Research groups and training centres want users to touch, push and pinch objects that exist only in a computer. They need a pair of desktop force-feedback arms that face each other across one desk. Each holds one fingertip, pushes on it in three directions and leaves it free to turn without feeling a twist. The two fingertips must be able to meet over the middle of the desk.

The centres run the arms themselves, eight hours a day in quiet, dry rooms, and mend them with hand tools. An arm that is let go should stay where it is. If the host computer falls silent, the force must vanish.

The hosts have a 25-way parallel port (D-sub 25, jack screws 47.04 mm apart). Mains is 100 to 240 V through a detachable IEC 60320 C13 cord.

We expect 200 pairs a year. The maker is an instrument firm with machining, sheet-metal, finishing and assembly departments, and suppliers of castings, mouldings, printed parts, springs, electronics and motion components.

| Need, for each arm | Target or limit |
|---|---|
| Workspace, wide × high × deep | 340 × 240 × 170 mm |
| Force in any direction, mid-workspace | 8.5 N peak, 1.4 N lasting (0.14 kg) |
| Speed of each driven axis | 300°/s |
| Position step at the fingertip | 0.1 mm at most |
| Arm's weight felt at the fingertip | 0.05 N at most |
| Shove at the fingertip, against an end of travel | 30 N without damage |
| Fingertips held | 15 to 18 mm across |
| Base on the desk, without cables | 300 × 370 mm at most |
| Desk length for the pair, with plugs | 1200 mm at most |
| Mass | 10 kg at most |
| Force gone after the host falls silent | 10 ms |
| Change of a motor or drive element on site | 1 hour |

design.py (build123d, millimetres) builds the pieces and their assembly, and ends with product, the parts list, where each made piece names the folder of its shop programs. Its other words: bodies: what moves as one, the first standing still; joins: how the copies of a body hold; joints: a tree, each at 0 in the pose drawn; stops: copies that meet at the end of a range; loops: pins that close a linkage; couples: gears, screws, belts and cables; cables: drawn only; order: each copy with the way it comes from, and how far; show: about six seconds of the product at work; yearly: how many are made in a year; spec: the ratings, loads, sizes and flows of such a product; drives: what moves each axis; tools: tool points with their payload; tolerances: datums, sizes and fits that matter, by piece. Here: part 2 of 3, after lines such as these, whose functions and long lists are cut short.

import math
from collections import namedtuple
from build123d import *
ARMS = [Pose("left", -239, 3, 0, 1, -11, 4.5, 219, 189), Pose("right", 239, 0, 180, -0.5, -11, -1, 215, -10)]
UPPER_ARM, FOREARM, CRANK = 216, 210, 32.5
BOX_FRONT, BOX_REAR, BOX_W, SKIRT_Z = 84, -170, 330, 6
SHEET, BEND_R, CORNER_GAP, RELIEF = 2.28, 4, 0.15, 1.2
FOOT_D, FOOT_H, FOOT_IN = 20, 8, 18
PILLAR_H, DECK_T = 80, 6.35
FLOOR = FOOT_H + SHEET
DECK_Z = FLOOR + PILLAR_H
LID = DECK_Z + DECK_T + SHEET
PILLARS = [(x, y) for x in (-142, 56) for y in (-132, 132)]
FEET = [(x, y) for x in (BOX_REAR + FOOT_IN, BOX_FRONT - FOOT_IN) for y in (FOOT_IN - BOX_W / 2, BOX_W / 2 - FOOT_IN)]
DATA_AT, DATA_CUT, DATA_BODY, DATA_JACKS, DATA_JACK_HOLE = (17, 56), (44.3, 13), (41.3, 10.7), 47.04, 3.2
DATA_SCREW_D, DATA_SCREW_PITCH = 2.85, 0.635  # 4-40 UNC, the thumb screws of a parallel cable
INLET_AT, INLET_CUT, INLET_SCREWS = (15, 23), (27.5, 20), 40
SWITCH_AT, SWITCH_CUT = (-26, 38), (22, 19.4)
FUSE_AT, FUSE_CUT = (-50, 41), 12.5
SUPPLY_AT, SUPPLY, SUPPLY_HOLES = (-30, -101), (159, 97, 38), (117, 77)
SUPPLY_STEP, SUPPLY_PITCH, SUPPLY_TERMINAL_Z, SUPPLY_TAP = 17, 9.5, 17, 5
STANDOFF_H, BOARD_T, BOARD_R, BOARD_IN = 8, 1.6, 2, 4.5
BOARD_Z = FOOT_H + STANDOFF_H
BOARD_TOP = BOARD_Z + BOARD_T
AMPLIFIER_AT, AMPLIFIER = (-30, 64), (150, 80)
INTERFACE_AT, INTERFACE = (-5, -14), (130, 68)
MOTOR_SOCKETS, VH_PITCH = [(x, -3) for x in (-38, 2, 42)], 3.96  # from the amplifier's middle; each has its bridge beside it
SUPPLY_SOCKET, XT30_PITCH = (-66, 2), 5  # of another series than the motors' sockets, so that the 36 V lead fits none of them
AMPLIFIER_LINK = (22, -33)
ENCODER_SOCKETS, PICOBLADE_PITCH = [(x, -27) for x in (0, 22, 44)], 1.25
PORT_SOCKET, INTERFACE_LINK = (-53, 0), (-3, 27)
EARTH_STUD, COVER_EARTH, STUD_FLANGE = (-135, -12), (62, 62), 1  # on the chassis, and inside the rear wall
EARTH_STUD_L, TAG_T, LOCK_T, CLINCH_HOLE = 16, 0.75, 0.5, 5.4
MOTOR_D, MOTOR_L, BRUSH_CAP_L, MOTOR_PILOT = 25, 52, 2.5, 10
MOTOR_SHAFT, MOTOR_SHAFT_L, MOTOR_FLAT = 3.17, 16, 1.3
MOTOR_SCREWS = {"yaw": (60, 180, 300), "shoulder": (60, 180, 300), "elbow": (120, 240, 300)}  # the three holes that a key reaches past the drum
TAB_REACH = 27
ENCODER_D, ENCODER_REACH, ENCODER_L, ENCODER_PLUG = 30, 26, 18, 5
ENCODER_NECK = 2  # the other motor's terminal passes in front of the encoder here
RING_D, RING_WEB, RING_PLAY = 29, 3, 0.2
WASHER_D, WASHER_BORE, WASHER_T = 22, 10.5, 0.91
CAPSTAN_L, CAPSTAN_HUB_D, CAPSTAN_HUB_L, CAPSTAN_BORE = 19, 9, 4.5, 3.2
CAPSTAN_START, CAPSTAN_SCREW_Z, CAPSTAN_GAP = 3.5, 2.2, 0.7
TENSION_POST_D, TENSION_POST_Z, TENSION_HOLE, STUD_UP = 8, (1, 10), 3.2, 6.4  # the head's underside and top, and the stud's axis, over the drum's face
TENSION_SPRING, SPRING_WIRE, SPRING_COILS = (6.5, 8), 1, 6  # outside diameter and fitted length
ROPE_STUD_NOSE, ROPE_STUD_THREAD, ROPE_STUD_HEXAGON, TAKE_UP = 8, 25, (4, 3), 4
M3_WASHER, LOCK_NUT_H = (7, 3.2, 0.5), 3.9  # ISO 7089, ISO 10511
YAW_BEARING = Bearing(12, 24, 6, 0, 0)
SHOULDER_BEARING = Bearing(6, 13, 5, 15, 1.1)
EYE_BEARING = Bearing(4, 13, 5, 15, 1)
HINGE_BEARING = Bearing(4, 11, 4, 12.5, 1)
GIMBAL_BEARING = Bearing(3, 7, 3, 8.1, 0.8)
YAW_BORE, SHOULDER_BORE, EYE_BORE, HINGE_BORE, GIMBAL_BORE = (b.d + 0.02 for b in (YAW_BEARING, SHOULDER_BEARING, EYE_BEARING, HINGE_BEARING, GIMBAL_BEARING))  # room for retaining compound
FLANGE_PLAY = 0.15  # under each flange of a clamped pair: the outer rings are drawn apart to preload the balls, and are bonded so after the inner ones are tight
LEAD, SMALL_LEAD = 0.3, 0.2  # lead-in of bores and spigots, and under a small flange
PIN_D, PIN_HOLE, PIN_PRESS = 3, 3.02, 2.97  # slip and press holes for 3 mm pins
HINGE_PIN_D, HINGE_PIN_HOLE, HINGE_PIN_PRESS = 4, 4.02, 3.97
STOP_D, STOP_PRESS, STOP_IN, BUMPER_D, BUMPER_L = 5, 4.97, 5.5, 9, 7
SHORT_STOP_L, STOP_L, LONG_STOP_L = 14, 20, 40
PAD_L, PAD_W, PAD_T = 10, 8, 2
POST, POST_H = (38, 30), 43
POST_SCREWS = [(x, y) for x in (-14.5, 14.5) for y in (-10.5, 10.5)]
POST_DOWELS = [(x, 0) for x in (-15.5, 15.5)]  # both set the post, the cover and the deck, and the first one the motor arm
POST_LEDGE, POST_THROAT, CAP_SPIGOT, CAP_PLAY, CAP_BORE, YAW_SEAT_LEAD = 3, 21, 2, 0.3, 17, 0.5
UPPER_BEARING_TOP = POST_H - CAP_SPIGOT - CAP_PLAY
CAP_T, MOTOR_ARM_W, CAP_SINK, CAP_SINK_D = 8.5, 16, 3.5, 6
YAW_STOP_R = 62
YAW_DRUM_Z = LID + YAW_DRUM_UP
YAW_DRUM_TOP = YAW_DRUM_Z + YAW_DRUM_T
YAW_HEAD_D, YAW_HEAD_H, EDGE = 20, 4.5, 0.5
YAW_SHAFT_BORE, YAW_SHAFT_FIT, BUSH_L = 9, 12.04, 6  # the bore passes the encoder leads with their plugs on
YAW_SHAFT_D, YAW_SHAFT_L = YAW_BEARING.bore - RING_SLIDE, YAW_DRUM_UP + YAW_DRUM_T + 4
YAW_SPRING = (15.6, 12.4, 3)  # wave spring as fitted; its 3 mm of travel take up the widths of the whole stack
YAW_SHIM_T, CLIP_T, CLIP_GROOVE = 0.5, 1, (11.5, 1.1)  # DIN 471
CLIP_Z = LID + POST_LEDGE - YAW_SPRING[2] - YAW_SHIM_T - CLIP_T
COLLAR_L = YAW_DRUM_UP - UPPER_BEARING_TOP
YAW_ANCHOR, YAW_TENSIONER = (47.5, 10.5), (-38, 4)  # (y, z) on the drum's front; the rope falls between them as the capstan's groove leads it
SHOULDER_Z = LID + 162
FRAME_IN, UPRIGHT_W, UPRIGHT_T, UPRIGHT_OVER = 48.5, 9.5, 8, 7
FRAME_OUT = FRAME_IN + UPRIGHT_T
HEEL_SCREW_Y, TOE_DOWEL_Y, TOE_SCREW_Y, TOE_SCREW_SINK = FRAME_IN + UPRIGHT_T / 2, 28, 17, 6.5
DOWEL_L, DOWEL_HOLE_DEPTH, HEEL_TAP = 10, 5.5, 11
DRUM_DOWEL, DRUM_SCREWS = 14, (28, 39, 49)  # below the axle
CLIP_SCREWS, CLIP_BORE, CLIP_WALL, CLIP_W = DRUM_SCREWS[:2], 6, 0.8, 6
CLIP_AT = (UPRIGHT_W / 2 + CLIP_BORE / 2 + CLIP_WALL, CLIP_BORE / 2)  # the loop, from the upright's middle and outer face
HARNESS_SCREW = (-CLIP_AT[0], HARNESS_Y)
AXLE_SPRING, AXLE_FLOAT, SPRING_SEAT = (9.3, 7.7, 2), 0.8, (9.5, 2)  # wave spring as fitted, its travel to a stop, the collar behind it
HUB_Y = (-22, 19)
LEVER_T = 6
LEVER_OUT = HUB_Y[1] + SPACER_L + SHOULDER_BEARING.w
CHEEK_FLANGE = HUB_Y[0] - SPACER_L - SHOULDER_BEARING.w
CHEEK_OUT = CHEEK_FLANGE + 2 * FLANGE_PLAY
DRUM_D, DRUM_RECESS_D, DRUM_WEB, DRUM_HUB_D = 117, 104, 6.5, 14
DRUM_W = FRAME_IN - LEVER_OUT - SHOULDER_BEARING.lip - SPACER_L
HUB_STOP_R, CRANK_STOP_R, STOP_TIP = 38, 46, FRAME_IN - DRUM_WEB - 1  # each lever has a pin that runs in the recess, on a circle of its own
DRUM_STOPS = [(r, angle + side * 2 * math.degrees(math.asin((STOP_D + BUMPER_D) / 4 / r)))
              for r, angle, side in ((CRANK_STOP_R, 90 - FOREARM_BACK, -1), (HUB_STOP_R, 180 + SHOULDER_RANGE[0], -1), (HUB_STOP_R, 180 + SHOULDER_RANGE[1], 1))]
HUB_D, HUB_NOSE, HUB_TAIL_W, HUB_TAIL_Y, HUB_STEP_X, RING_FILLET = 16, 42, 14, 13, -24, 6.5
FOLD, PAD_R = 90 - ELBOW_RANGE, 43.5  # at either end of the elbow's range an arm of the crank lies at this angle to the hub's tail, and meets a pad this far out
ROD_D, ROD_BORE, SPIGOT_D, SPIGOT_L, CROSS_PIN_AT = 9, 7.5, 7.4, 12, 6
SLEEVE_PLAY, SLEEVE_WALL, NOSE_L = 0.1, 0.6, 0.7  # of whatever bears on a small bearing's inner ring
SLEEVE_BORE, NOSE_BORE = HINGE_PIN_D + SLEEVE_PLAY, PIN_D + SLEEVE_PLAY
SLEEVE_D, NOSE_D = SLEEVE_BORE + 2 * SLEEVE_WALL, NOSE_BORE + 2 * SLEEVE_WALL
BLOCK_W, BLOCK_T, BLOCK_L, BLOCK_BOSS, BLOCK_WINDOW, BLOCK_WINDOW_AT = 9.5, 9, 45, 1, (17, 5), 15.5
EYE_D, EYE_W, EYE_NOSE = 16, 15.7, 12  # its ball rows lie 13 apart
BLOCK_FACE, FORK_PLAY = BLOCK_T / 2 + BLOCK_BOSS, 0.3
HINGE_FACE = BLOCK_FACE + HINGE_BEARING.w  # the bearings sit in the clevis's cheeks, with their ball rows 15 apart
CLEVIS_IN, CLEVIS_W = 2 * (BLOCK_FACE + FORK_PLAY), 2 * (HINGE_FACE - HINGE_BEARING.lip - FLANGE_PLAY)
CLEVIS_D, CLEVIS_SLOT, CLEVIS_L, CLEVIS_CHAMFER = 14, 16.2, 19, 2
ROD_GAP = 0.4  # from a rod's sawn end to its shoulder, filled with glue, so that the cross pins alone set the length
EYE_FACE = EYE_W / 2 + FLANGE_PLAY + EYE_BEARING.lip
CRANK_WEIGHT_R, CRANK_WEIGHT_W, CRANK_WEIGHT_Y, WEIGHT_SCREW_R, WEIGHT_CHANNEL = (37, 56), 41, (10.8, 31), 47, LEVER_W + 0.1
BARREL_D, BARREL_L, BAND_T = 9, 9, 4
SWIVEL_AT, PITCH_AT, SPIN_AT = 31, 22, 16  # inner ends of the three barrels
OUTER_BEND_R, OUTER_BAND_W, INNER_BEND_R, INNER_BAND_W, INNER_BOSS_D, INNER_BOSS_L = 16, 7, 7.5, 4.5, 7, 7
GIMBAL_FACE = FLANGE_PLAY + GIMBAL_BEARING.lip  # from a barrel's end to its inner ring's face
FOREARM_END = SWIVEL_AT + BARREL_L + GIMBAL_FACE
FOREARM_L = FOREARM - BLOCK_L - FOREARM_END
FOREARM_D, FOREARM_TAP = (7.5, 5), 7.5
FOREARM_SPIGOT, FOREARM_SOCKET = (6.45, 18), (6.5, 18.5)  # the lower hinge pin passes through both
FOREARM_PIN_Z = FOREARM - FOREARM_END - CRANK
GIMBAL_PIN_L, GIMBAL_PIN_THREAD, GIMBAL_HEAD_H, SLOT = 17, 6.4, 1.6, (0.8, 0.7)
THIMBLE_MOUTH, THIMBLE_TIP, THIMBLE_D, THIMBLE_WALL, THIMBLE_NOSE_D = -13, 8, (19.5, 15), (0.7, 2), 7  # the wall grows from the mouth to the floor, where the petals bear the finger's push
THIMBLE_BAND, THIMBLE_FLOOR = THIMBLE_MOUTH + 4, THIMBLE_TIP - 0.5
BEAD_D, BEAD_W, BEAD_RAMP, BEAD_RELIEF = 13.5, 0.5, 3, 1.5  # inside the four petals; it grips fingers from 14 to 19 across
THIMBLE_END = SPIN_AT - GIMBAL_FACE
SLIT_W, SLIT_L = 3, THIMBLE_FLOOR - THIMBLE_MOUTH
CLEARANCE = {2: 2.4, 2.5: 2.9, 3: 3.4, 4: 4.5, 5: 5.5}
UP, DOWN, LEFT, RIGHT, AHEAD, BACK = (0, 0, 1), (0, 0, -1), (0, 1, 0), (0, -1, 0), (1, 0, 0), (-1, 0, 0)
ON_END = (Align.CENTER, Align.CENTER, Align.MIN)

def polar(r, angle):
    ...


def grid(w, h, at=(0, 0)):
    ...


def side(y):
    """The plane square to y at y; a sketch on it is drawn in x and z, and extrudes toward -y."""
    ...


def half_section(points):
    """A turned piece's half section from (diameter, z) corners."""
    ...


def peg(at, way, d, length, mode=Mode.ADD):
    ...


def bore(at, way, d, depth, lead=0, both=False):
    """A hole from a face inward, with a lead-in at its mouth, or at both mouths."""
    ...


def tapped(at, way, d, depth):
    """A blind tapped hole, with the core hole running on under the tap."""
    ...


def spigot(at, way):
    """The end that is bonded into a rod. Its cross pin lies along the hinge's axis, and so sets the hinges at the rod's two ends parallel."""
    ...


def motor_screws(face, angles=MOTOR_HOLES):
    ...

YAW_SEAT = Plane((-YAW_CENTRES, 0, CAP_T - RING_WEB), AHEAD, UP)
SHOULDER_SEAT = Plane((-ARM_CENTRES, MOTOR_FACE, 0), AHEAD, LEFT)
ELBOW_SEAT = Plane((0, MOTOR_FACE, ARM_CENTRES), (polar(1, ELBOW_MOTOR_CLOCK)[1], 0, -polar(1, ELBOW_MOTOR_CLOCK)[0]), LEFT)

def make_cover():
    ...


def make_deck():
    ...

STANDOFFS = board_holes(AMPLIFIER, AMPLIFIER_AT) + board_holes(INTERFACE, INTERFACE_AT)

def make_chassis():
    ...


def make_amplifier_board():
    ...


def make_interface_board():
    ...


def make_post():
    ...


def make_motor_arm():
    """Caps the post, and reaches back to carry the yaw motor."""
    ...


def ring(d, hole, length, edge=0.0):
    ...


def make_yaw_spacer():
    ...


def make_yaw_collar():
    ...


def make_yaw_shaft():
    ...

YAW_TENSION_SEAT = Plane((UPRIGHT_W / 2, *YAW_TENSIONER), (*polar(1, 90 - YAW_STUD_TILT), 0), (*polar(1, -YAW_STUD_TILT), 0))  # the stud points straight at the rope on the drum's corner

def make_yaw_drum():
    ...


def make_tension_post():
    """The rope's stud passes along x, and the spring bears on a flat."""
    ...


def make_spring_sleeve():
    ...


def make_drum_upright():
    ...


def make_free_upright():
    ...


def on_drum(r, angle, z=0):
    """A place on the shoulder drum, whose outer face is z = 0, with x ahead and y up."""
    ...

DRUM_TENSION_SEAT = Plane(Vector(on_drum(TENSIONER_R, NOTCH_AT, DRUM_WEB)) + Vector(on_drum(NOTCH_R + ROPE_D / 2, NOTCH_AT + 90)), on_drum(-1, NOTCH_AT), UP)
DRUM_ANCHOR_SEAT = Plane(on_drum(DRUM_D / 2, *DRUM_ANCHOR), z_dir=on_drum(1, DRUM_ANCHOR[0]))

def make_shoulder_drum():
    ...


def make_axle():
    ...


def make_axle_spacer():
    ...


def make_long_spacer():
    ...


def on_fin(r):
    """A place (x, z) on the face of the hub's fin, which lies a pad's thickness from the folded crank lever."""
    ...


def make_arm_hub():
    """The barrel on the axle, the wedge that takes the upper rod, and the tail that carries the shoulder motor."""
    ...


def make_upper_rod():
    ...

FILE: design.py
def rod_end(d, width, reach, seat):
    """A boss round a bearing seat, which tapers to a rod's spigot at x = reach."""
    way = math.copysign(1, reach)
    with BuildPart() as end:
        with BuildSketch(side(width / 2)):
            slope = math.degrees(math.atan2(ROD_D / 2, abs(reach)) + math.acos(d / 2 / math.hypot(ROD_D / 2, reach)))
            x, z = polar(d / 2, slope)
            Polygon(*[(way * x, -z), (reach, -ROD_D / 2), (reach, ROD_D / 2), (way * x, z)][::int(way)], align=None)
            Circle(d / 2)
        extrude(amount=width)
        chamfer(end.edges().filter_by(Axis.Z).filter_by(lambda e: abs(e.center().X - reach) < 0.01), CLEVIS_CHAMFER)
        spigot((reach, 0, 0), (way, 0, 0))
        bore((0, width / 2, 0), RIGHT, seat, width, SMALL_LEAD, both=True)
    return end.part


def make_link_eye():
    return rod_end(EYE_D, EYE_W, EYE_NOSE, EYE_BORE)


def make_clevis():
    with BuildPart() as clevis:
        add(rod_end(CLEVIS_D, CLEVIS_W, -CLEVIS_L, HINGE_BORE))
        Box(2 * CLEVIS_SLOT, CLEVIS_IN, 2 * CLEVIS_D, mode=Mode.SUBTRACT)
    return clevis.part


def make_elbow_block():
    with BuildPart() as block:
        with BuildSketch(side(BLOCK_T / 2)):
            Rectangle(BLOCK_W, BLOCK_L, align=(Align.CENTER, Align.MAX))
            Circle(BLOCK_W / 2)
            with Locations((0, -BLOCK_WINDOW_AT)):
                SlotOverall(*BLOCK_WINDOW, rotation=90, mode=Mode.SUBTRACT)
        extrude(amount=BLOCK_T)
        for z in (0, -CRANK):
            peg((0, BLOCK_FACE, z), RIGHT, SLEEVE_D, 2 * BLOCK_FACE)  # bears on the inner rings only
            bore((0, BLOCK_FACE, z), RIGHT, HINGE_PIN_HOLE, 2 * BLOCK_FACE)
        bore((0, 0, -BLOCK_L), UP, *FOREARM_SOCKET, LEAD)
    return block.part


def forearm_outline():
    """From the gimbal's end, z = 0, to the spigot."""
    d, length = FOREARM_SPIGOT
    return [(NOSE_D, 0), (FOREARM_D[1], NOSE_L), (FOREARM_D[0], FOREARM_L), (d, FOREARM_L), (d, FOREARM_L + length - LEAD), (d - 2 * LEAD, FOREARM_L + length)]


def make_forearm():
    with BuildPart() as forearm:
        revolve(half_section([(0, 0), *forearm_outline(), (0, FOREARM_L + FOREARM_SPIGOT[1])]), Axis.Z)
        tapped((0, 0, 0), UP, PIN_D, FOREARM_TAP)
        bore((0, FOREARM_SPIGOT[0] / 2, FOREARM_PIN_Z), RIGHT, SLEEVE_BORE, FOREARM_SPIGOT[0])
    return forearm.part


# ================================================================ gimbal

def make_outer_bracket():
    """From the barrel on the forearm's axis (z) round to the barrel on the pitch axis (x)."""
    with BuildPart() as bracket:
        with BuildSketch(side(BAND_T / 2)):
            RectangleRounded(2 * (PITCH_AT + OUTER_BAND_W), 2 * (SWIVEL_AT + OUTER_BAND_W), OUTER_BEND_R + OUTER_BAND_W)
            RectangleRounded(2 * PITCH_AT, 2 * SWIVEL_AT, OUTER_BEND_R, mode=Mode.SUBTRACT)
            Rectangle(FOREARM, FOREARM, align=Align.MIN, mode=Mode.INTERSECT)
        extrude(amount=BAND_T)
        for at, way in (((0, 0, SWIVEL_AT + BARREL_L), DOWN), ((PITCH_AT + BARREL_L, 0, 0), BACK)):
            peg(at, way, BARREL_D, BARREL_L)
            bore(at, way, GIMBAL_BORE, BARREL_L, SMALL_LEAD)
    return bracket.part


INNER_NOSE = PITCH_AT - GIMBAL_FACE
INNER_BOSS_OUT = INNER_NOSE - NOSE_L


def make_inner_bracket():
    """From the boss on the pitch axis (x) round to the barrel on the thimble's axis (y)."""
    wide = INNER_BOSS_OUT - INNER_BOSS_L
    with BuildPart() as bracket:
        with BuildSketch():
            RectangleRounded(2 * (wide + INNER_BAND_W), 2 * (SPIN_AT + INNER_BAND_W), INNER_BEND_R + INNER_BAND_W)
            RectangleRounded(2 * wide, 2 * SPIN_AT, INNER_BEND_R, mode=Mode.SUBTRACT)
            Rectangle(FOREARM, FOREARM, align=Align.MIN, mode=Mode.INTERSECT)
        extrude(amount=BAND_T / 2, both=True)
        peg((INNER_BOSS_OUT, 0, 0), BACK, INNER_BOSS_D, INNER_BOSS_L)
        peg((INNER_NOSE, 0, 0), BACK, NOSE_D, NOSE_L)
        bore((INNER_NOSE, 0, 0), BACK, PIN_D, NOSE_L + INNER_BOSS_L)
        peg((0, SPIN_AT + BARREL_L, 0), RIGHT, BARREL_D, BARREL_L)
        bore((0, SPIN_AT + BARREL_L, 0), RIGHT, GIMBAL_BORE, BARREL_L, SMALL_LEAD)
    return bracket.part


def gimbal_pin_outline():
    return [(PIN_D - 0.6, -GIMBAL_PIN_L), (PIN_D, 0.3 - GIMBAL_PIN_L), (PIN_D, 0), (NOSE_D, 0), (NOSE_D, GIMBAL_HEAD_H)]


def make_gimbal_pin():
    with BuildPart() as piece:
        revolve(half_section([(0, -GIMBAL_PIN_L), *gimbal_pin_outline(), (0, GIMBAL_HEAD_H)]), Axis.Z)
        with Locations((0, 0, GIMBAL_HEAD_H)):
            Box(2 * NOSE_D, SLOT[0], 2 * SLOT[1], mode=Mode.SUBTRACT)
    return piece.part


def thimble_outline():
    return [(THIMBLE_D[0] - 2 * SMALL_LEAD, THIMBLE_MOUTH), (THIMBLE_D[0], THIMBLE_MOUTH + SMALL_LEAD), (THIMBLE_D[0], THIMBLE_BAND), (THIMBLE_D[1], THIMBLE_TIP),
            (THIMBLE_NOSE_D, THIMBLE_END - NOSE_L - 2.5), (THIMBLE_NOSE_D, THIMBLE_END - NOSE_L), (NOSE_D, THIMBLE_END - NOSE_L), (NOSE_D, THIMBLE_END)]


def thimble_hollow():
    """From the mouth, over the bead, and along the petals to the floor."""
    outside = lambda z: THIMBLE_D[0] + (THIMBLE_D[1] - THIMBLE_D[0]) * (z - THIMBLE_BAND) / (THIMBLE_TIP - THIMBLE_BAND)
    (thin, thick), z = THIMBLE_WALL, THIMBLE_BAND + BEAD_RAMP + BEAD_RELIEF
    return [(THIMBLE_D[0] - 2 * thin - 2 * SMALL_LEAD, THIMBLE_MOUTH), (BEAD_D, THIMBLE_BAND - BEAD_W), (BEAD_D, THIMBLE_BAND),
            (outside(z) - 2 * thin, z - BEAD_RELIEF), (outside(z) - 2 * thin, z), (outside(THIMBLE_FLOOR) - 2 * thick, THIMBLE_FLOOR)]


def make_thimble():
    with BuildPart() as thimble:
        revolve(half_section([*thimble_outline(), (0, THIMBLE_END), (0, THIMBLE_FLOOR), *thimble_hollow()[::-1]]), Axis.Z)
        bore((0, 0, THIMBLE_END), DOWN, 3, THIMBLE_END)
        for turn in (0, 90):  # each petal gives a millimetre to about 4 N
            with Locations(Location((0, 0, THIMBLE_MOUTH), (0, 0, turn))):
                Box(2 * THIMBLE_D[0], SLIT_W, 2 * SLIT_L, mode=Mode.SUBTRACT)
    return thimble.part


# ================================================================ bought parts

SCREW_HEADS = {"ISO4762": {2: (3.8, 2, 1.5), 3: (5.5, 3, 2.5), 4: (7, 4, 3)},  # head diameter, height, key
               "ISO7380": {2.5: (4.7, 1.4, 1.5), 3: (5.7, 1.65, 2), 4: (7.6, 2.2, 2.5), 5: (9.5, 2.75, 3)}, "ISO10642": {3: (6.72, 1.86, 2)}, "ISO4026": {2: (2, 0, 0.9)}}
NUTS = {3: (5.5, 2.4), 4: (7, 3.2)}  # ISO 4032: across flats, height


def make_screw(name):
    standard, size = name.split()
    d, length = map(float, size[1:].split("x"))
    head, high, key = SCREW_HEADS[standard][d]
    shape = {"ISO4762": [(d, 0), (head, 0), (head, 0.9 * high), (0.9 * head, high)], "ISO7380": [(d, 0), (head, 0), (head, 0.15 * high), (0.85 * head, 0.55 * high), (0.55 * head, high)],
             "ISO10642": [(d, -high), (head, 0)], "ISO4026": [(d, 0)]}[standard]
    top = shape[-1][1]
    with BuildPart() as screw:
        revolve(half_section([(0, -length), (0.76 * d, -length), (d, 0.12 * d - length), *shape, (0, top)]), Axis.Z)
        with BuildSketch(Plane.XY.offset(top)):
            RegularPolygon(key / 2, 6, major_radius=False)
        extrude(amount=-0.6 * (high or d), mode=Mode.SUBTRACT)
    return screw.part


def hexagon(flats, length):
    with BuildPart() as piece:
        with BuildSketch():
            RegularPolygon(flats / 2, 6, major_radius=False)
        extrude(amount=length)
    return piece.part


def make_nut(d, flats=None, high=None):
    flats, high = (flats, high) if flats else NUTS[d]
    with BuildPart() as nut:
        add(hexagon(flats, high))
        revolve(half_section([(d, 0), (flats, 0), (1.3 * flats, 0.09 * flats), (1.3 * flats, high - 0.09 * flats), (flats, high), (d, high)]), Axis.Z, mode=Mode.INTERSECT)
    return nut.part


def make_dowel(d, length):
    with BuildPart() as dowel:
        Cylinder(d / 2, length, align=ON_END)
        chamfer(dowel.edges().filter_by(GeomType.CIRCLE), 0.1 * d)
    return dowel.part


def make_lock_nut():
    flats, high = NUTS[3]
    with BuildPart() as nut:
        add(make_nut(3))
        revolve(half_section([(3, high), (flats - 0.2, high), (flats - 0.2, LOCK_NUT_H - 0.4), (flats - 1, LOCK_NUT_H), (3, LOCK_NUT_H)]), Axis.Z)
    return nut.part


def race(b):
    """The diameter between a bearing's rings, and where the bearing begins: a flange seats on z = 0."""
    return b.bore + 0.32 * (b.d - b.bore), b.lip - b.w if b.lip else 0


def make_inner_ring(b):
    d, low = race(b)
    with BuildPart() as inner:
        revolve(half_section([(b.bore, low), (d, low), (d, low + b.w), (b.bore, low + b.w)]), Axis.Z)
    return inner.part


def make_outer_ring(b):
    (d, low), shield = race(b), b.d - 0.28 * (b.d - b.bore)
    high = low + b.w
    flange = [(b.d, 0), (b.flange, 0), (b.flange, high)] if b.lip else [(b.d, high)]
    with BuildPart() as outer:
        revolve(half_section([(d + 0.1, low + 0.3), (shield, low + 0.3), (shield, low), (b.d, low), *flange, (shield, high), (shield, high - 0.3), (d + 0.1, high - 0.3)]), Axis.Z)
    return outer.part


def make_rope_spring():
    """Both ends are ground flat."""
    d, length = TENSION_SPRING
    with BuildPart() as spring:
        with BuildLine() as coil:
            Helix(length / SPRING_COILS, length, (d - SPRING_WIRE) / 2)
        with BuildSketch(Plane(coil.line @ 0, z_dir=coil.line % 0)):
            Circle(SPRING_WIRE / 2)
        sweep(is_frenet=True)
        Box(2 * d, 2 * d, length, align=ON_END, mode=Mode.INTERSECT)
    return spring.part


def make_rope_stud():
    """The rope enters the swaged nose at z = 0; a spanner holds its hexagon while the nut is turned."""
    end = ROPE_STUD_NOSE + ROPE_STUD_THREAD
    with BuildPart() as stud:
        revolve(half_section([(0, 0), (PIN_D - 1, 0), (PIN_D, 1), (PIN_D, end - LEAD), (PIN_D - 2 * LEAD, end), (0, end)]), Axis.Z)
        with Locations((0, 0, ROPE_STUD_NOSE - ROPE_STUD_HEXAGON[1])):
            add(hexagon(*ROPE_STUD_HEXAGON))
    return stud.part


def make_circlip():
    r = CLIP_GROOVE[0] / 2
    with BuildPart() as clip:
        with BuildSketch():
            with Locations((0, 0.36)):
                Circle(r + 1.44)
            with Locations((-3.35, -0.6 * r), (3.35, -0.6 * r)):
                Rectangle(3.4, r + 3.3, align=(Align.CENTER, Align.MAX))
            Circle(r + 3.3, mode=Mode.INTERSECT)
            Circle(r, mode=Mode.SUBTRACT)
            Rectangle(3.3, 3 * r, align=(Align.CENTER, Align.MAX), mode=Mode.SUBTRACT)
            with Locations((-3.35, -6.7), (3.35, -6.7)):
                Circle(0.75, mode=Mode.SUBTRACT)
        extrude(amount=CLIP_T)
    return clip.part


MOTOR_REAR = -MOTOR_L - BRUSH_CAP_L
TAB_Z = MOTOR_REAR + BRUSH_CAP_L / 2
ENCODER_Z = MOTOR_REAR - ENCODER_L / 2 - 2


def make_motor_case():
    """The front face is z = 0, the shaft points to +z."""
    with BuildPart() as case:
        peg((0, 0, 0), DOWN, MOTOR_D, MOTOR_L)
        chamfer(case.edges().group_by(Axis.Z)[-1], LEAD)
        peg((0, 0, 0), UP, MOTOR_PILOT - 0.03, 1.5)
        Hole(CAPSTAN_BORE / 2)
        for at in motor_screws(Plane.XY):
            bore(at, DOWN, 2, 3.2)
    return case.part


def make_motor_rotor():
    with BuildPart() as rotor:
        peg((0, 0, MOTOR_SHAFT_L), DOWN, MOTOR_SHAFT, MOTOR_SHAFT_L + MOTOR_L - 0.5)
        chamfer(rotor.edges().group_by(Axis.Z)[-1], 0.2)
        with Locations((MOTOR_FLAT, 0, CAPSTAN_START)):
            Box(1, MOTOR_SHAFT, MOTOR_SHAFT_L, align=(Align.MIN, Align.CENTER, Align.MIN), mode=Mode.SUBTRACT)
    return rotor.part


def make_brush_cap():
    with BuildPart() as cap:
        peg((0, 0, MOTOR_REAR), UP, MOTOR_D, BRUSH_CAP_L)
        with BuildSketch(Plane.YZ):  # the two terminals
            with Locations((0, TAB_Z)):
                Rectangle(2 * TAB_REACH - 4, 2)
            with Locations((TAB_REACH - 3, TAB_Z), (3 - TAB_REACH, TAB_Z)):
                RectangleRounded(6, BRUSH_CAP_L, 1)
        extrude(amount=0.4, both=True)
    return cap.part


def make_encoder():
    with BuildPart() as encoder:
        with BuildSketch(Plane.XY.offset(MOTOR_REAR - ENCODER_NECK)) as plan:
            Circle(ENCODER_D / 2)
            Rectangle(ENCODER_REACH, ENCODER_D, align=(Align.MIN, Align.CENTER))
            chamfer(plan.vertices().group_by(Axis.X)[-1], 5.5)
        extrude(amount=ENCODER_NECK - ENCODER_L)
        peg((0, 0, MOTOR_REAR), DOWN, MOTOR_D, ENCODER_NECK)
        fillet(encoder.faces().sort_by(Axis.Z)[0].edges(), 1.5)
        with Locations((ENCODER_REACH, 0, ENCODER_Z)):  # keyed five-way plug
            Box(ENCODER_PLUG, 13, 4, align=(Align.MIN, Align.CENTER, Align.CENTER))
        bore((0, 0, MOTOR_REAR - ENCODER_L), UP, 9, 0.5)
    return encoder.part


def make_wire_clip():
    with BuildPart() as clip:
        with BuildSketch():
            with Locations(CLIP_AT):
                Circle(CLIP_BORE / 2 + CLIP_WALL)
            with Locations((-3.5, 0)):
                Rectangle(CLIP_AT[0] + 3.5, CLIP_WALL, align=(Align.MIN, Align.MAX))
            with Locations(CLIP_AT):
                Circle(CLIP_BORE / 2, mode=Mode.SUBTRACT)
        extrude(amount=CLIP_W / 2, both=True)
        bore((0, 0, 0), RIGHT, CLEARANCE[2.5], CLIP_WALL)
    return clip.part


def make_wire_bush():
    """Its flared lip seats on z = 0. It is slit, and goes round the leads after they are threaded."""
    d, hole, lip = YAW_SHAFT_BORE + 0.08, YAW_SHAFT_BORE - 1.6, YAW_BEARING.bore
    with BuildPart() as bush:
        revolve(half_section([(hole, -BUSH_L), (d - 0.6, -BUSH_L), (d, 1 - BUSH_L), (d, 0), (lip, 0), (lip, 1.5), (hole + 3, 1.5), (hole, 0)]), Axis.Z)
        Box(0.5, lip, 3 * BUSH_L, align=(Align.CENTER, Align.MIN, Align.CENTER), mode=Mode.SUBTRACT)
    return bush.part


def make_pillar():
    with BuildPart() as pillar:
        add(hexagon(8, PILLAR_H))
        peg((0, 0, PILLAR_H), UP, 5, 6)
        bore((0, 0, 0), UP, 5, 12)
    return pillar.part


def make_foot():
    with BuildPart() as foot:
        revolve(half_section([(4.3, 0), (FOOT_D, 0), (FOOT_D - 2, -FOOT_H), (10, -FOOT_H), (10, -2.5), (4.3, -2.5)]), Axis.Z)
    return foot.part


def make_earth_stud():
    with BuildPart() as stud:
        Cylinder(2, EARTH_STUD_L, align=ON_END)
        chamfer(stud.edges().group_by(Axis.Z)[-1], 0.45)
    return stud.part


def make_clinch_nut():
    with BuildPart() as nut:
        revolve(half_section([(4, -0.9), (CLINCH_HOLE, -0.9), (CLINCH_HOLE, 0), (7.9, 0), (7.9, 2), (4, 2)]), Axis.Z)
    return nut.part


def make_weld_stud():
    with BuildPart() as stud:
        revolve(half_section([(0, 0), (6.5, 0), (6.5, STUD_FLANGE), (4, STUD_FLANGE), (4, 7.55), (3.1, 8), (0, 8)]), Axis.Z)
    return stud.part


def make_ring_terminal():
    with BuildPart() as terminal:
        with BuildSketch():
            Circle(4)
            Rectangle(7, 2.8, align=(Align.MIN, Align.CENTER))
            Circle(2.15, mode=Mode.SUBTRACT)
        extrude(amount=TAG_T)
        peg((6.2, 0, 1.7), AHEAD, 3.3, 10.8)
        bore((17, 0, 1.7), BACK, 2.4, 8)
    return terminal.part


def supply_terminal(k):
    """Live, neutral, earth, two minus, two plus."""
    return (SUPPLY[0] - SUPPLY_STEP) / 2, 3 - SUPPLY[1] / 2 + (k + 0.5) * SUPPLY_PITCH, SUPPLY_TERMINAL_Z


def make_supply():
    length, width, high = SUPPLY
    with BuildPart() as supply:
        with Locations((-SUPPLY_STEP / 2, 0, 0)):
            Box(length - SUPPLY_STEP, width, high, align=ON_END)
        Box(length, width, 1.5, align=ON_END)
        x, y, z = supply_terminal(3)
        with Locations((x - 1, y, 0)):
            Box(SUPPLY_STEP - 2, 7 * SUPPLY_PITCH + 1.5, z, align=ON_END)
        with Locations(*[(x - 1, supply_terminal(k - 0.5)[1], 0) for k in range(8)]):
            Box(SUPPLY_STEP - 2, 1.5, z + 8, align=ON_END)
        with Locations(*[supply_terminal(k) for k in range(7)]):
            Cylinder(3.3, 2.5, align=ON_END)
        with Locations((-SUPPLY_STEP / 2, 0, high)):
            with GridLocations(10, 44, 12, 2):
                Box(4, 36, 2, mode=Mode.SUBTRACT)
        for x, y in grid(*SUPPLY_HOLES):
            bore((x, y, 0), UP, 3, SUPPLY_TAP)
    return supply.part


SOCKETS = {"Supply socket": (10.2, 5.2, 16.5), "Power socket": (7.9, 8.5, 16.5), "Encoder socket": (8, 3.2, 5.7), "Link socket": (25.4, 8.9, 14), "Port socket": (40.6, 8.9, 14)}


def make_socket(name):
    """A keyed board socket with its plug in it."""
    length, width, high = SOCKETS[name]
    with BuildPart() as socket:
        Box(length, width, 0.65 * high, align=ON_END)
        Box(length - 1.6, width - 1.6, high, align=ON_END)
        with Locations((0, width / 2 - 0.8, 0)):
            Box(3, 1.6, 0.9 * high, align=ON_END)
    return socket.part


def c14_face(play):
    with BuildSketch() as face:
        w, h = 12.3 - play, 8.3 - play
        Polygon((-w, -h), (w, -h), (w, h - 5), (w - 5, h), (5 - w, h), (-w, h - 5), align=None)
    return face.sketch


C14_PINS = [(-7, -2), (7, -2), (0, 2)]


def make_inlet():
    """Panel parts seat on z = 0, and their outside is +z."""
    with BuildPart() as inlet:
        with BuildSketch() as flange:
            Polygon((-25, -3.5), (-15, -12), (15, -12), (25, -3.5), (25, 3.5), (15, 12), (-15, 12), (-25, 3.5), align=None)
            fillet(flange.vertices(), 4)
        extrude(amount=3)
        with BuildSketch():
            RectangleRounded(INLET_CUT[0] - 0.4, INLET_CUT[1] - 0.4, 2.3)
        extrude(amount=-16)
        extrude(Pos(0, 0, 3) * c14_face(0), amount=16.5, dir=DOWN, mode=Mode.SUBTRACT)
        with Locations(*[(x, y, -14) for x, y in C14_PINS]):
            Box(2, 4, 15.5, align=ON_END)
        with Locations(*[(x, y, -24) for x, y in C14_PINS]):
            Box(0.8, 4.8, 9, align=ON_END)
        with Locations((-INLET_SCREWS / 2, 0, 3), (INLET_SCREWS / 2, 0, 3)):
            CounterSinkHole(1.7, 3.36, counter_sink_angle=90)
    return inlet.part


def make_mains_plug():
    with BuildPart() as plug:
        extrude(Pos(0, 0, 3) * c14_face(0.3), amount=16.5, dir=DOWN)
        for z, w, h in ((3, 26, 18), (16, 25, 17), (28, 15, 13)):
            with BuildSketch(Plane.XY.offset(z)):
                RectangleRounded(w, h, 3)
        loft(ruled=True)
        revolve(half_section([(0, 28), (11, 28), (9, 51), (0, 51)]), Axis.Z)
        with Locations(*[(x, y, -14) for x, y in C14_PINS]):
            Box(1.95, 3.95, 16, align=ON_END, mode=Mode.SUBTRACT)
    return plug.part


def d_shell(grow):
    with BuildSketch() as shell:
        Polygon((-18.6 - grow, -4 - grow), (18.6 + grow, -4 - grow), (19.8 + grow, 4 + grow), (-19.8 - grow, 4 + grow), align=None)
        fillet(shell.vertices(), 2.3 + grow)
    return shell.sketch


def make_data_socket():
    with BuildPart() as socket:
        with BuildSketch():
            RectangleRounded(53, 12.5, 1)
            with GridLocations(DATA_JACKS, 0, 2, 1):
                Circle(DATA_JACK_HOLE / 2, mode=Mode.SUBTRACT)
        extrude(amount=1)
        extrude(d_shell(0), amount=6.8, dir=UP)
        with BuildSketch():
            RectangleRounded(*DATA_BODY, 3)
        extrude(amount=-12)
    return socket.part


def make_jack_post():
    with BuildPart() as post:
        add(hexagon(4.8, 6))
        peg((0, 0, 0), DOWN, 3, 7)
        bore((0, 0, 6), DOWN, DATA_SCREW_D, 4.5)
    return post.part


def make_data_plug():
    with BuildPart() as plug:
        with BuildSketch(Plane.XZ):
            Polygon((-27, 7), (27, 7), (27, 22), (19, 24), (17, 38), (8, 46), (-8, 46), (-17, 38), (-19, 24), (-27, 22), align=None)
        extrude(amount=7.5, both=True)
        chamfer(plug.faces().filter_by(Axis.Y).edges(), 1)
        extrude(Pos(0, 0, 1.2) * d_shell(0.5), amount=6, dir=UP)
        extrude(d_shell(-0.025), amount=6.8, dir=UP, mode=Mode.SUBTRACT)
        peg((0, 0, 46), UP, 10, 6)
        for s in (-1, 1):  # thumb screws
            peg((s * DATA_JACKS / 2, 0, 3.5), UP, DATA_SCREW_D, 4)
            peg((s * DATA_JACKS / 2, 0, 21), UP, 5.5, 28)
    return plug.part


FERRITE_L = 36


def make_ferrite():
    with BuildPart() as ferrite:
        Cylinder(9.5, FERRITE_L, align=ON_END)
        fillet(ferrite.edges().filter_by(GeomType.CIRCLE), 3)
        Hole(3.5)
    return ferrite.part


SWITCH_TABS = [(x, y) for x in (0, 7) for y in (-5.5, 5.5)]


def make_switch_housing():
    with BuildPart() as housing:
        with BuildSketch():
            RectangleRounded(21, 24, 1)
        extrude(amount=2)
        with Locations((0, 0, -12.5)):
            Box(18.9, 21.7, 12.5, align=ON_END)
        with BuildSketch(Plane.XZ):  # snap wedges
            Polygon((9.4, -0.8), (9.4, -8), (10.15, -2.9), align=None)
            mirror(about=Plane.YZ)
        extrude(amount=4.8, both=True)
        with Locations((0, 0, -4.6)):
            Box(16.9, 20.3, 21, align=ON_END, mode=Mode.SUBTRACT)
        bore((0, -10.6, 1), LEFT, 1.3, 21.2)
        with Locations(*[(x, y, -20) for x, y in SWITCH_TABS]):
            Box(0.8, 4.8, 7.5, align=ON_END)
    return housing.part


def make_switch_rocker():
    with BuildPart() as rocker:
        with BuildSketch(Plane.XZ):
            Circle(8.3)
            Polygon((0, 1.3), (-8.3, 2.8), (-8.3, -2), (8.3, -2), (8.3, 2.8), align=None, mode=Mode.INTERSECT)
        extrude(amount=10, both=True)
        peg((0, -10.55, 0), LEFT, 1.2, 21.1)
    return rocker.part


def make_fuse_holder():
    with BuildPart() as holder:
        revolve(half_section([(0, 4), (13, 4), (14.5, 2.5), (14.5, 0), (12, 0), (12, -10), (10.5, -10), (10.5, -30), (0, -30)]), Axis.Z)
        with Locations((0, 0, 4)):
            Box(10, 1.2, 2, mode=Mode.SUBTRACT)
        with Locations((0, 3, -37), (0, -3, -37)):
            Box(4.8, 0.8, 8, align=ON_END)
    return holder.part


# ================================================================ where everything sits

def facing(x=0, y=0, z=0, way=UP, x_dir=None):
    """A place whose z points that way."""
    return Location(Plane(origin=(x, y, z), x_dir=x_dir, z_dir=way))


def on_rear(place, out=0, across=0):
    return facing(BOX_REAR - out, place[0] + across, place[1], BACK, RIGHT)


YAW_MOTOR, SHOULDER_MOTOR, ELBOW_MOTOR = Pos(0, 0, LID + POST_H) * YAW_SEAT.location, SHOULDER_SEAT.location, ELBOW_SEAT.location
MOTORS = [("yaw", "base", YAW_MOTOR), ("shoulder", "upper arm", SHOULDER_MOTOR), ("elbow", "crank", ELBOW_MOTOR)]
DRUM = facing(0, FRAME_IN, SHOULDER_Z, RIGHT, AHEAD)
SWITCH = facing(BOX_REAR, *SWITCH_AT, BACK, UP)
COVER_STUD = facing(BOX_REAR + SHEET, *COVER_EARTH, AHEAD, DOWN)
SUPPLY_PLACE = Location((*SUPPLY_AT, FLOOR), (0, 0, 180))
AMPLIFIER_TOP, INTERFACE_TOP = Pos(*AMPLIFIER_AT, BOARD_TOP), Pos(*INTERFACE_AT, BOARD_TOP)
FERRITES = {"left": facing(BOX_REAR - 86, 62, 44, (0.1, 1, -0.3)), "right": facing(BOX_REAR - 91, 15, 52, (-1, -0.45, -0.05))}
TENSIONERS = {"yaw": Pos(0, 0, YAW_DRUM_Z) * YAW_TENSION_SEAT.location, "arm": DRUM * DRUM_TENSION_SEAT.location}
ROPE_STUD = facing(-STOP_D / 2 - TAKE_UP - ROPE_STUD_NOSE, 0, STUD_UP, AHEAD, LEFT)
FIN_OUT = (polar(1, FOLD)[1], 0, polar(1, FOLD)[0])

SPRING_SEAT_AT = facing(STOP_D / 2, 0, STUD_UP, AHEAD, LEFT)


def frames(arm):
    """Each body's frame on the desk."""
    f = {"base": Location((arm.x, arm.y, 0), (0, 0, arm.heading))}
    f["turret"] = f["base"] * Rot(0, 0, arm.yaw)
    f["upper arm"] = f["turret"] * Location((0, 0, SHOULDER_Z), (0, -arm.shoulder, 0))
    f["crank"] = f["turret"] * Location((0, 0, SHOULDER_Z), (0, -arm.forearm, 0))
    f["link"] = f["crank"] * Location((0, 0, -CRANK), (0, arm.forearm - arm.shoulder, 0))
    f["forearm"] = f["upper arm"] * Location((UPPER_ARM, 0, 0), (0, arm.shoulder - arm.forearm, 0))
    f["outer bracket"] = f["forearm"] * Location((0, 0, -FOREARM), (0, 0, arm.swivel))
    f["inner bracket"] = f["outer bracket"] * Rot(arm.pitch, 0, 0)
    f["thimble"] = f["inner bracket"] * facing(way=LEFT, x_dir=AHEAD)
    for name, body, place in MOTORS:
        f[f"{name} rotor"] = f[body] * place
    f["ferrite"] = f["base"] * FERRITES[arm.name]
    f["rocker"] = f["base"] * SWITCH * Location((0, 0, 1), (0, -10, 0))
    return f


FRAMES = {arm.name: frames(arm) for arm in ARMS}
Row = namedtuple("Row", "piece body places")
ROWS = {}


def sits(role, body, *places, piece=None):
    ROWS[role] = Row(piece or role, body, places or (Location(),))


def bearing(role, kind, outer_body, inner_body, place, shift=Location()):
    """Both rings of a bearing; place is in the outer ring's body."""
    sits(role, outer_body, place, piece=f"{kind} outer ring")
    sits(role + " inner", inner_body, shift * place, piece=f"{kind} inner ring")


for role, body, *places in [
    ("Cover", "base", Pos(0, 0, LID)),
    ("Deck", "base", Pos(0, 0, DECK_Z)),
    ("Chassis", "base", Pos(0, 0, FOOT_H)),
    ("Pillar", "base", *[Pos(x, y, FLOOR) for x, y in PILLARS]),
    ("Foot", "base", *[Pos(x, y, FOOT_H) for x, y in FEET]),
    ("Standoff", "base", *[Pos(x, y, FOOT_H) for x, y in STANDOFFS]),
    ("Earth stud", "base", Pos(*EARTH_STUD, FOOT_H)),
    ("Clinch nut", "base", *[Pos(x, y, FLOOR) for x, y in FEET]),
    ("Weld stud", "base", COVER_STUD),
    ("Supply", "base", SUPPLY_PLACE),
    ("Amplifier board", "base", Pos(*AMPLIFIER_AT, BOARD_Z)),
    ("Supply socket", "base", AMPLIFIER_TOP * Pos(*SUPPLY_SOCKET)),
    ("Power socket", "base", *[AMPLIFIER_TOP * Pos(*p) for p in MOTOR_SOCKETS]),
    ("Link socket", "base", AMPLIFIER_TOP * Pos(*AMPLIFIER_LINK)),
    ("Interface board", "base", Pos(*INTERFACE_AT, BOARD_Z)),
    ("Encoder socket", "base", *[INTERFACE_TOP * Pos(*p) for p in ENCODER_SOCKETS]),
    ("Port socket", "base", INTERFACE_TOP * Pos(*PORT_SOCKET) * Rot(0, 0, 90)),
    ("Inlet", "base", on_rear(INLET_AT)),
    ("Mains plug", "base", on_rear(INLET_AT)),
    ("Data socket", "base", on_rear(DATA_AT)),
    ("Jack post", "base", *[on_rear(DATA_AT, 1, s * DATA_JACKS / 2) for s in (-1, 1)]),
    ("Data plug", "base", on_rear(DATA_AT)),
    ("Ferrite", "ferrite"),
    ("Switch housing", "base", SWITCH),
    ("Switch rocker", "rocker"),
    ("Fuse holder", "base", on_rear(FUSE_AT)),
    ("Fuse nut", "base", on_rear(FUSE_AT, -SHEET - 3)),
    ("Post", "base", Pos(0, 0, LID)),
    ("Yaw spacer", "base", Pos(0, 0, LID + POST_LEDGE + YAW_BEARING.w)),
    ("Motor arm", "base", Pos(0, 0, LID + POST_H)),
    ("Yaw drum", "turret", Pos(0, 0, YAW_DRUM_Z)),
    ("Yaw shaft", "turret", Pos(0, 0, YAW_DRUM_TOP)),
    ("Wire bush", "turret", Pos(0, 0, YAW_DRUM_TOP + YAW_HEAD_H), facing(0, 0, YAW_DRUM_TOP - YAW_SHAFT_L, DOWN)),
    ("Yaw collar", "turret", Pos(0, 0, YAW_DRUM_Z - COLLAR_L)),
    ("Yaw wave washer", "turret", Pos(0, 0, CLIP_Z + CLIP_T + YAW_SHIM_T)),
    ("Yaw shim", "turret", Pos(0, 0, CLIP_Z + CLIP_T)),
    ("Circlip", "turret", Pos(0, 0, CLIP_Z)),
    ("Drum upright", "turret", Pos(0, 0, YAW_DRUM_TOP)),
    ("Free upright", "turret", Location((0, 0, YAW_DRUM_TOP), (0, 0, 180))),
    ("Shoulder drum", "turret", DRUM),
    ("Axle", "turret", facing(0, FRAME_IN, SHOULDER_Z, LEFT)),
    ("Axle spacer", "turret", *[facing(0, y, SHOULDER_Z, RIGHT) for y in (FRAME_IN - DRUM_W, LEVER_OUT + SHOULDER_BEARING.lip - SHOULDER_BEARING.w, HUB_Y[0] - SHOULDER_BEARING.lip)]),
    ("Long spacer", "turret", facing(0, AXLE_FLOAT - FRAME_IN, SHOULDER_Z, LEFT)),
    ("Axle spring", "turret", facing(0, -FRAME_IN, SHOULDER_Z, LEFT)),
    ("Wire clip", "turret", *[Pos(0, -FRAME_OUT, SHOULDER_Z - drop) for drop in CLIP_SCREWS]),
    ("Arm hub", "upper arm"),
    ("Upper rod", "upper arm", facing(HUB_NOSE + ROD_GAP, way=AHEAD, x_dir=UP)),
    ("Shoulder weight", "upper arm", facing(-HUB_STOP_R, HUB_TAIL_Y, 0, RIGHT)),
    ("Pad", "upper arm", facing(on_fin(PAD_R).X, LEVER_OUT - PAD_W / 2, on_fin(PAD_R).Y, FIN_OUT, Vector(FIN_OUT).cross(Vector(LEFT))),
     facing(-PAD_R, LEVER_OUT - PAD_W / 2, -HUB_TAIL_W / 2, DOWN, AHEAD)),
    ("Crank lever", "crank"),
    ("Crank weight", "crank"),
    ("Crank cheek", "crank"),
    ("Crank pin", "crank", *[facing(0, (LEVER_OUT + CHEEK_OUT) / 2, s * CRANK, LEFT) for s in (-1, 1)]),
    ("Tie sleeve", "crank", facing(0, CHEEK_OUT + LEVER_T, CRANK, LEFT)),
    ("Lever sleeve", "crank", facing(0, EYE_FACE, -CRANK, LEFT)),
    ("Cheek sleeve", "crank", facing(0, -EYE_FACE, -CRANK, RIGHT)),
    ("Link eye", "link"),
    ("Lower rod", "link", facing(EYE_NOSE + ROD_GAP, way=AHEAD, x_dir=UP)),
    ("Elbow block", "forearm"),
    ("Forearm", "forearm", Pos(0, 0, FOREARM_END - FOREARM)),
    ("Outer bracket", "outer bracket"),
    ("Inner bracket", "inner bracket"),
    ("Thimble", "thimble"),
]:
    sits(role, body, *places)

YAW_STOP, EARTH = Pos(-YAW_STOP_R, 0, LID + POST_H), Pos(*EARTH_STUD, FLOOR)
DRUM_STOP_PLACES = [DRUM * Pos(on_drum(r, angle, DRUM_WEB - STOP_IN)) for r, angle in DRUM_STOPS]
BONDING = EARTH * Pos(0, 0, TAG_T + LOCK_T + NUTS[4][1])  # over the nut that holds the inlet's earth alone
for role, piece, body, *places in [
    ("interface link", "Link socket", "base", INTERFACE_TOP * Pos(*INTERFACE_LINK)),
    ("pillar screws", "Screw M5x10", "base", *[facing(x, y, FOOT_H, DOWN) for x, y in PILLARS]),
    ("foot screws", "Screw M4x8", "base", *[facing(x, y, FOOT_H - 2.5, DOWN) for x, y in FEET]),
    ("supply screws", "Screw M3x6", "base", *[facing(x, y, FOOT_H, DOWN) for x, y in grid(*SUPPLY_HOLES, SUPPLY_AT)]),
    ("board screws", "Screw M3x8", "base", *[Pos(x, y, BOARD_TOP) for x, y in STANDOFFS]),
    ("inlet tag", "Ring terminal", "base", EARTH * Rot(0, 0, 90)),
    ("earth washer", "Lock washer", "base", EARTH * Pos(0, 0, TAG_T)),
    ("earth nut", "Nut M4", "base", EARTH * Pos(0, 0, TAG_T + LOCK_T)),
    ("supply tag", "Ring terminal", "base", BONDING * Rot(0, 0, 270)),
    ("bonding tag", "Ring terminal", "base", BONDING * Location((0, 0, TAG_T), (0, 0, 50))),
    ("bonding washer", "Lock washer", "base", BONDING * Pos(0, 0, 2 * TAG_T)),
    ("bonding nut", "Nut M4", "base", BONDING * Pos(0, 0, 2 * TAG_T + LOCK_T)),
    ("cover tag", "Ring terminal", "base", COVER_STUD * Pos(0, 0, STUD_FLANGE)),
    ("cover washer", "Lock washer", "base", COVER_STUD * Pos(0, 0, STUD_FLANGE + TAG_T)),
    ("cover nut", "Nut M4", "base", COVER_STUD * Pos(0, 0, STUD_FLANGE + TAG_T + LOCK_T)),
    ("harness clip", "Wire clip", "base", facing(*HARNESS_SCREW, DECK_Z - CLIP_WALL, LEFT, AHEAD)),
    ("harness screw", "Screw M2.5x6", "base", facing(*HARNESS_SCREW, DECK_Z - CLIP_WALL, DOWN)),
    ("inlet screws", "Screw M3x10 countersunk", "base", *[on_rear(INLET_AT, 3, s * INLET_SCREWS / 2) for s in (-1, 1)]),
    ("rear nuts", "Nut M3", "base", *[on_rear(p, -SHEET - NUTS[3][1], s * pitch / 2) * Rot(0, 0, 30) for p, pitch in ((INLET_AT, INLET_SCREWS), (DATA_AT, DATA_JACKS)) for s in (-1, 1)]),
    ("post screws", "Screw M4x16", "base", *[facing(x, y, DECK_Z, DOWN) for x, y in POST_SCREWS]),
    ("cap screws", "Screw M3x12", "base", *[Pos(x, y, LID + POST_H + CAP_T - CAP_SINK) for x, y in POST_SCREWS]),
    ("foot dowels", "Dowel", "base", *[Pos(x, y, LID - DOWEL_L / 2) for x, y in POST_DOWELS]),
    ("cap dowel", "Dowel", "base", Pos(*POST_DOWELS[0], LID + POST_H - DOWEL_L / 2)),
    ("yaw stop", "Stop dowel", "base", YAW_STOP),
    ("yaw bumper", "Bumper", "base", YAW_STOP * Pos(0, 0, STOP_L - BUMPER_L)),
    ("drum stops", "Short stop dowel", "turret", *DRUM_STOP_PLACES),
    ("drum bumpers", "Bumper", "turret", *[p * Pos(0, 0, SHORT_STOP_L - BUMPER_L) for p in DRUM_STOP_PLACES]),
    ("hub stop", "Long stop dowel", "upper arm", facing(-HUB_STOP_R, STOP_TIP, 0, RIGHT)),
    ("crank stop", "Stop dowel", "crank", facing(0, STOP_TIP, CRANK_STOP_R, RIGHT)),
    ("weight screw", "Screw M4x12", "crank", facing(0, LEVER_OUT, -WEIGHT_SCREW_R, LEFT)),
    ("yaw anchor", "Rope post", "turret", facing(UPRIGHT_W / 2, YAW_ANCHOR[0], YAW_DRUM_Z + YAW_ANCHOR[1], AHEAD)),
    ("arm anchor", "Rope post", "turret", DRUM * DRUM_ANCHOR_SEAT.location),
    ("toe dowels", "Dowel", "turret", *[Pos(0, s * TOE_DOWEL_Y, YAW_DRUM_TOP - DOWEL_L / 2) for s in (-1, 1)]),
    ("drum dowel", "Dowel", "turret", DRUM * Pos(0, -DRUM_DOWEL, -DOWEL_L / 2)),
    ("heel screws", "Screw M4x16", "turret", *[facing(0, s * HEEL_SCREW_Y, YAW_DRUM_Z + TOE_SCREW_SINK, DOWN) for s in (-1, 1)]),
    ("toe screws", "Screw M3x12", "turret", *[facing(0, s * TOE_SCREW_Y, YAW_DRUM_Z + TOE_SCREW_SINK, DOWN) for s in (-1, 1)]),
    ("drum screws", "Screw M2.5x12", "turret", *[facing(0, FRAME_OUT, SHOULDER_Z - drop, LEFT) for drop in DRUM_SCREWS]),
    ("clip screws", "Screw M2.5x6", "turret", *[facing(0, -FRAME_OUT - CLIP_WALL, SHOULDER_Z - drop, RIGHT) for drop in CLIP_SCREWS]),
    ("axle nut", "Nut M4", "turret", facing(0, FRAME_OUT, SHOULDER_Z, LEFT)),
    ("axle screw", "Screw M4x8", "turret", facing(0, -FRAME_OUT, SHOULDER_Z, RIGHT)),
    ("lever nuts", "Nut M3", "crank", *[facing(0, LEVER_OUT, s * CRANK, LEFT) for s in (-1, 1)]),
    ("cheek nuts", "Nut M3", "crank", *[facing(0, CHEEK_OUT, s * CRANK, RIGHT) for s in (-1, 1)]),
    ("swivel pin", "Gimbal pin", "forearm", facing(0, 0, SWIVEL_AT - GIMBAL_FACE - FOREARM, DOWN)),
    ("pitch pin", "Gimbal pin", "inner bracket", facing(PITCH_AT + BARREL_L + GIMBAL_FACE, way=AHEAD)),
    ("spin pin", "Gimbal pin", "thimble", Pos(0, 0, SPIN_AT + BARREL_L + GIMBAL_FACE)),
]:
    sits(role, body, *places, piece=piece)

for name, body, place in MOTORS:
    for piece in ("Motor case", "Brush cap", "Encoder"):
        sits(f"{name} {piece.lower()}", body, place, piece=piece)
    sits(f"{name} washer", body, place * Pos(0, 0, RING_WEB), piece="Yaw guard" if name == "yaw" else "Motor washer")
    sits(f"{name} screws", body, *[place * Pos(p) * Pos(0, 0, RING_WEB + WASHER_T) for p in motor_screws(Plane.XY, MOTOR_SCREWS[name])], piece="Screw M2x6")
    sits(f"{name} rotor", f"{name} rotor", piece="Motor rotor")
    sits(f"{name} capstan", f"{name} rotor", Pos(0, 0, CAPSTAN_START), piece="Yaw capstan" if name == "yaw" else "Arm capstan")
    sits(f"{name} set screw", f"{name} rotor", facing(MOTOR_FLAT + 3, 0, CAPSTAN_START + CAPSTAN_SCREW_Z, AHEAD), piece="Set screw M2x3")

for name, place in TENSIONERS.items():
    washer = place * SPRING_SEAT_AT * Pos(0, 0, TENSION_SPRING[1])
    for piece, at in (("Tension post", place), ("Rope stud", place * ROPE_STUD), ("Spring sleeve", place * SPRING_SEAT_AT), ("Rope spring", place * SPRING_SEAT_AT),
                      ("Washer M3", washer), ("Lock nut M3", washer * Pos(0, 0, M3_WASHER[2]))):
        sits(f"{name} {piece.lower()}", "turret", at, piece=piece)

SIDES = (("left", 1, LEFT), ("right", -1, RIGHT))
for k, z in enumerate((POST_LEDGE, UPPER_BEARING_TOP - YAW_BEARING.w)):
    bearing(f"yaw bearing {k}", "Yaw bearing", "base", "turret", Pos(0, 0, LID + z))
for role, body, y, way in (("lever", "crank", LEVER_OUT, LEFT), ("hub left", "upper arm", HUB_Y[1], LEFT), ("hub right", "upper arm", HUB_Y[0], RIGHT), ("cheek", "crank", CHEEK_FLANGE, RIGHT)):
    bearing(f"{role} bearing", "Shoulder bearing", body, "turret", facing(0, y, 0, way), Pos(0, 0, SHOULDER_Z))
for hand, s, way in SIDES:
    bearing(f"eye {hand} bearing", "Eye bearing", "link", "crank", facing(0, s * (EYE_FACE - EYE_BEARING.lip), 0, way), Pos(0, 0, -CRANK))
sits("eye spacer", "crank", facing(0, EYE_BEARING.w - EYE_FACE, -CRANK, LEFT), piece="Hinge spacer")
for role, body, z, root in (("upper", "upper arm", 0, HUB_NOSE), ("lower", "link", -CRANK, EYE_NOSE)):
    sits(f"{role} clevis", body, Pos(UPPER_ARM), piece="Clevis")
    for end, x in (("root", root + CROSS_PIN_AT), ("clevis", UPPER_ARM - CLEVIS_L - CROSS_PIN_AT)):
        sits(f"{role} {end} pin", body, facing(x, -DOWEL_L / 2, 0, LEFT), piece="Cross pin")
    sits(f"{role} pin", "forearm", facing(0, 0, z, LEFT), piece="Hinge pin")
    sits(f"{role} nuts", "forearm", *[facing(0, s * HINGE_FACE, z, way) for _, s, way in SIDES], piece="Nut M3")
    for hand, s, way in SIDES:
        bearing(f"{role} {hand} bearing", "Hinge bearing", body, "forearm", facing(UPPER_ARM, s * (HINGE_FACE - HINGE_BEARING.lip), 0, way), Pos(-UPPER_ARM, 0, z))
for role, outer_body, inner_body, axis, start, shift in (("swivel", "outer bracket", "forearm", UP, SWIVEL_AT, Pos(0, 0, -FOREARM)), ("pitch", "outer bracket", "inner bracket", AHEAD, PITCH_AT, Location()),
                                                         ("spin", "inner bracket", "thimble", LEFT, SPIN_AT, facing(way=LEFT, x_dir=AHEAD).inverse())):
    bearing(f"{role} near bearing", "Gimbal bearing", outer_body, inner_body, facing(*(Vector(axis) * (start - FLANGE_PLAY)), -Vector(axis)), shift)
    sits(f"{role} spacer", inner_body, shift * facing(*(Vector(axis) * (start - GIMBAL_FACE + GIMBAL_BEARING.w)), axis), piece="Gimbal spacer")
    bearing(f"{role} far bearing", "Gimbal bearing", outer_body, inner_body, facing(*(Vector(axis) * (start + BARREL_L + FLANGE_PLAY)), axis), shift)


def places(piece):
    """Every copy of a piece, on the left arm and then on the right."""
    return [FRAMES[arm.name][row.body] * place for arm in ARMS for row in ROWS.values() if row.piece == piece for place in row.places]


COPIES, counts = {}, {}
for arm in ARMS:
    for role, row in ROWS.items():
        first = counts.get(row.piece, 0)
        counts[row.piece] = first + len(row.places)
        COPIES[arm.name, role] = [f"{row.piece}-{k + 1}" for k in range(first, counts[row.piece])]

SCREWS = {"Screw M2x6": "ISO4762 M2x6", "Screw M2.5x6": "ISO7380 M2.5x6", "Screw M2.5x12": "ISO7380 M2.5x12", "Screw M3x6": "ISO7380 M3x6", "Screw M3x8": "ISO7380 M3x8",
          "Screw M3x12": "ISO4762 M3x12", "Screw M3x10 countersunk": "ISO10642 M3x10", "Screw M4x8": "ISO7380 M4x8", "Screw M4x12": "ISO7380 M4x12", "Screw M4x16": "ISO4762 M4x16",
          "Screw M5x10": "ISO7380 M5x10", "Set screw M2x3": "ISO4026 M2x3"}


def copies(name, piece):
    return [place * piece for place in places(name)]


if __name__ == "__main__":
    assembly = Compound(children=[
        *copies("Cover", make_cover()),  # Cover
        *copies("Deck", make_deck()),  # Deck
        *copies("Chassis", make_chassis()),  # Chassis
        *copies("Pillar", make_pillar()),  # Pillar
        *copies("Foot", make_foot()),  # Foot
        *copies("Standoff", ring(4.2, 3, STANDOFF_H)),  # Standoff
        *copies("Earth stud", make_earth_stud()),  # Earth stud
        *copies("Clinch nut", make_clinch_nut()),  # Clinch nut
        *copies("Lock washer", ring(9, 4.3, LOCK_T)),  # Lock washer
        *copies("Weld stud", make_weld_stud()),  # Weld stud
        *copies("Supply", make_supply()),  # Supply
        *copies("Amplifier board", make_amplifier_board()),  # Amplifier board
        *copies("Supply socket", make_socket("Supply socket")),  # Supply socket
        *copies("Power socket", make_socket("Power socket")),  # Power socket
        *copies("Link socket", make_socket("Link socket")),  # Link socket
        *copies("Interface board", make_interface_board()),  # Interface board
        *copies("Encoder socket", make_socket("Encoder socket")),  # Encoder socket
        *copies("Port socket", make_socket("Port socket")),  # Port socket
        *copies("Inlet", make_inlet()),  # Inlet
        *copies("Mains plug", make_mains_plug()),  # Mains plug
        *copies("Data socket", make_data_socket()),  # Data socket
        *copies("Jack post", make_jack_post()),  # Jack post
        *copies("Data plug", make_data_plug()),  # Data plug
        *copies("Ferrite", make_ferrite()),  # Ferrite
        *copies("Switch housing", make_switch_housing()),  # Switch housing
        *copies("Switch rocker", make_switch_rocker()),  # Switch rocker
        *copies("Fuse holder", make_fuse_holder()),  # Fuse holder
        *copies("Fuse nut", make_nut(12, 14, 3)),  # Fuse nut
        *copies("Post", make_post()),  # Post
        *copies("Yaw spacer", make_yaw_spacer()),  # Yaw spacer
        *copies("Motor arm", make_motor_arm()),  # Motor arm
        *copies("Yaw drum", make_yaw_drum()),  # Yaw drum
        *copies("Yaw shaft", make_yaw_shaft()),  # Yaw shaft
        *copies("Wire bush", make_wire_bush()),  # Wire bush
        *copies("Yaw collar", make_yaw_collar()),  # Yaw collar
        *copies("Yaw wave washer", ring(*YAW_SPRING)),  # Yaw wave washer
        *copies("Yaw shim", ring(18, 12.05, YAW_SHIM_T)),  # Yaw shim
        *copies("Circlip", make_circlip()),  # Circlip
        *copies("Drum upright", make_drum_upright()),  # Drum upright
        *copies("Free upright", make_free_upright()),  # Free upright
        *copies("Shoulder drum", make_shoulder_drum()),  # Shoulder drum
        *copies("Axle", make_axle()),  # Axle
        *copies("Axle spacer", make_axle_spacer()),  # Axle spacer
        *copies("Long spacer", make_long_spacer()),  # Long spacer
        *copies("Axle spring", ring(*AXLE_SPRING)),  # Axle spring
        *copies("Wire clip", make_wire_clip()),  # Wire clip
        *copies("Rope spring", make_rope_spring()),  # Rope spring
        *copies("Tension post", make_tension_post()),  # Tension post
        *copies("Rope stud", make_rope_stud()),  # Rope stud
        *copies("Spring sleeve", make_spring_sleeve()),  # Spring sleeve
        *copies("Washer M3", ring(*M3_WASHER)),  # Washer M3
        *copies("Lock nut M3", make_lock_nut()),  # Lock nut M3
        *copies("Arm hub", make_arm_hub()),  # Arm hub
        *copies("Upper rod", make_upper_rod()),  # Upper rod
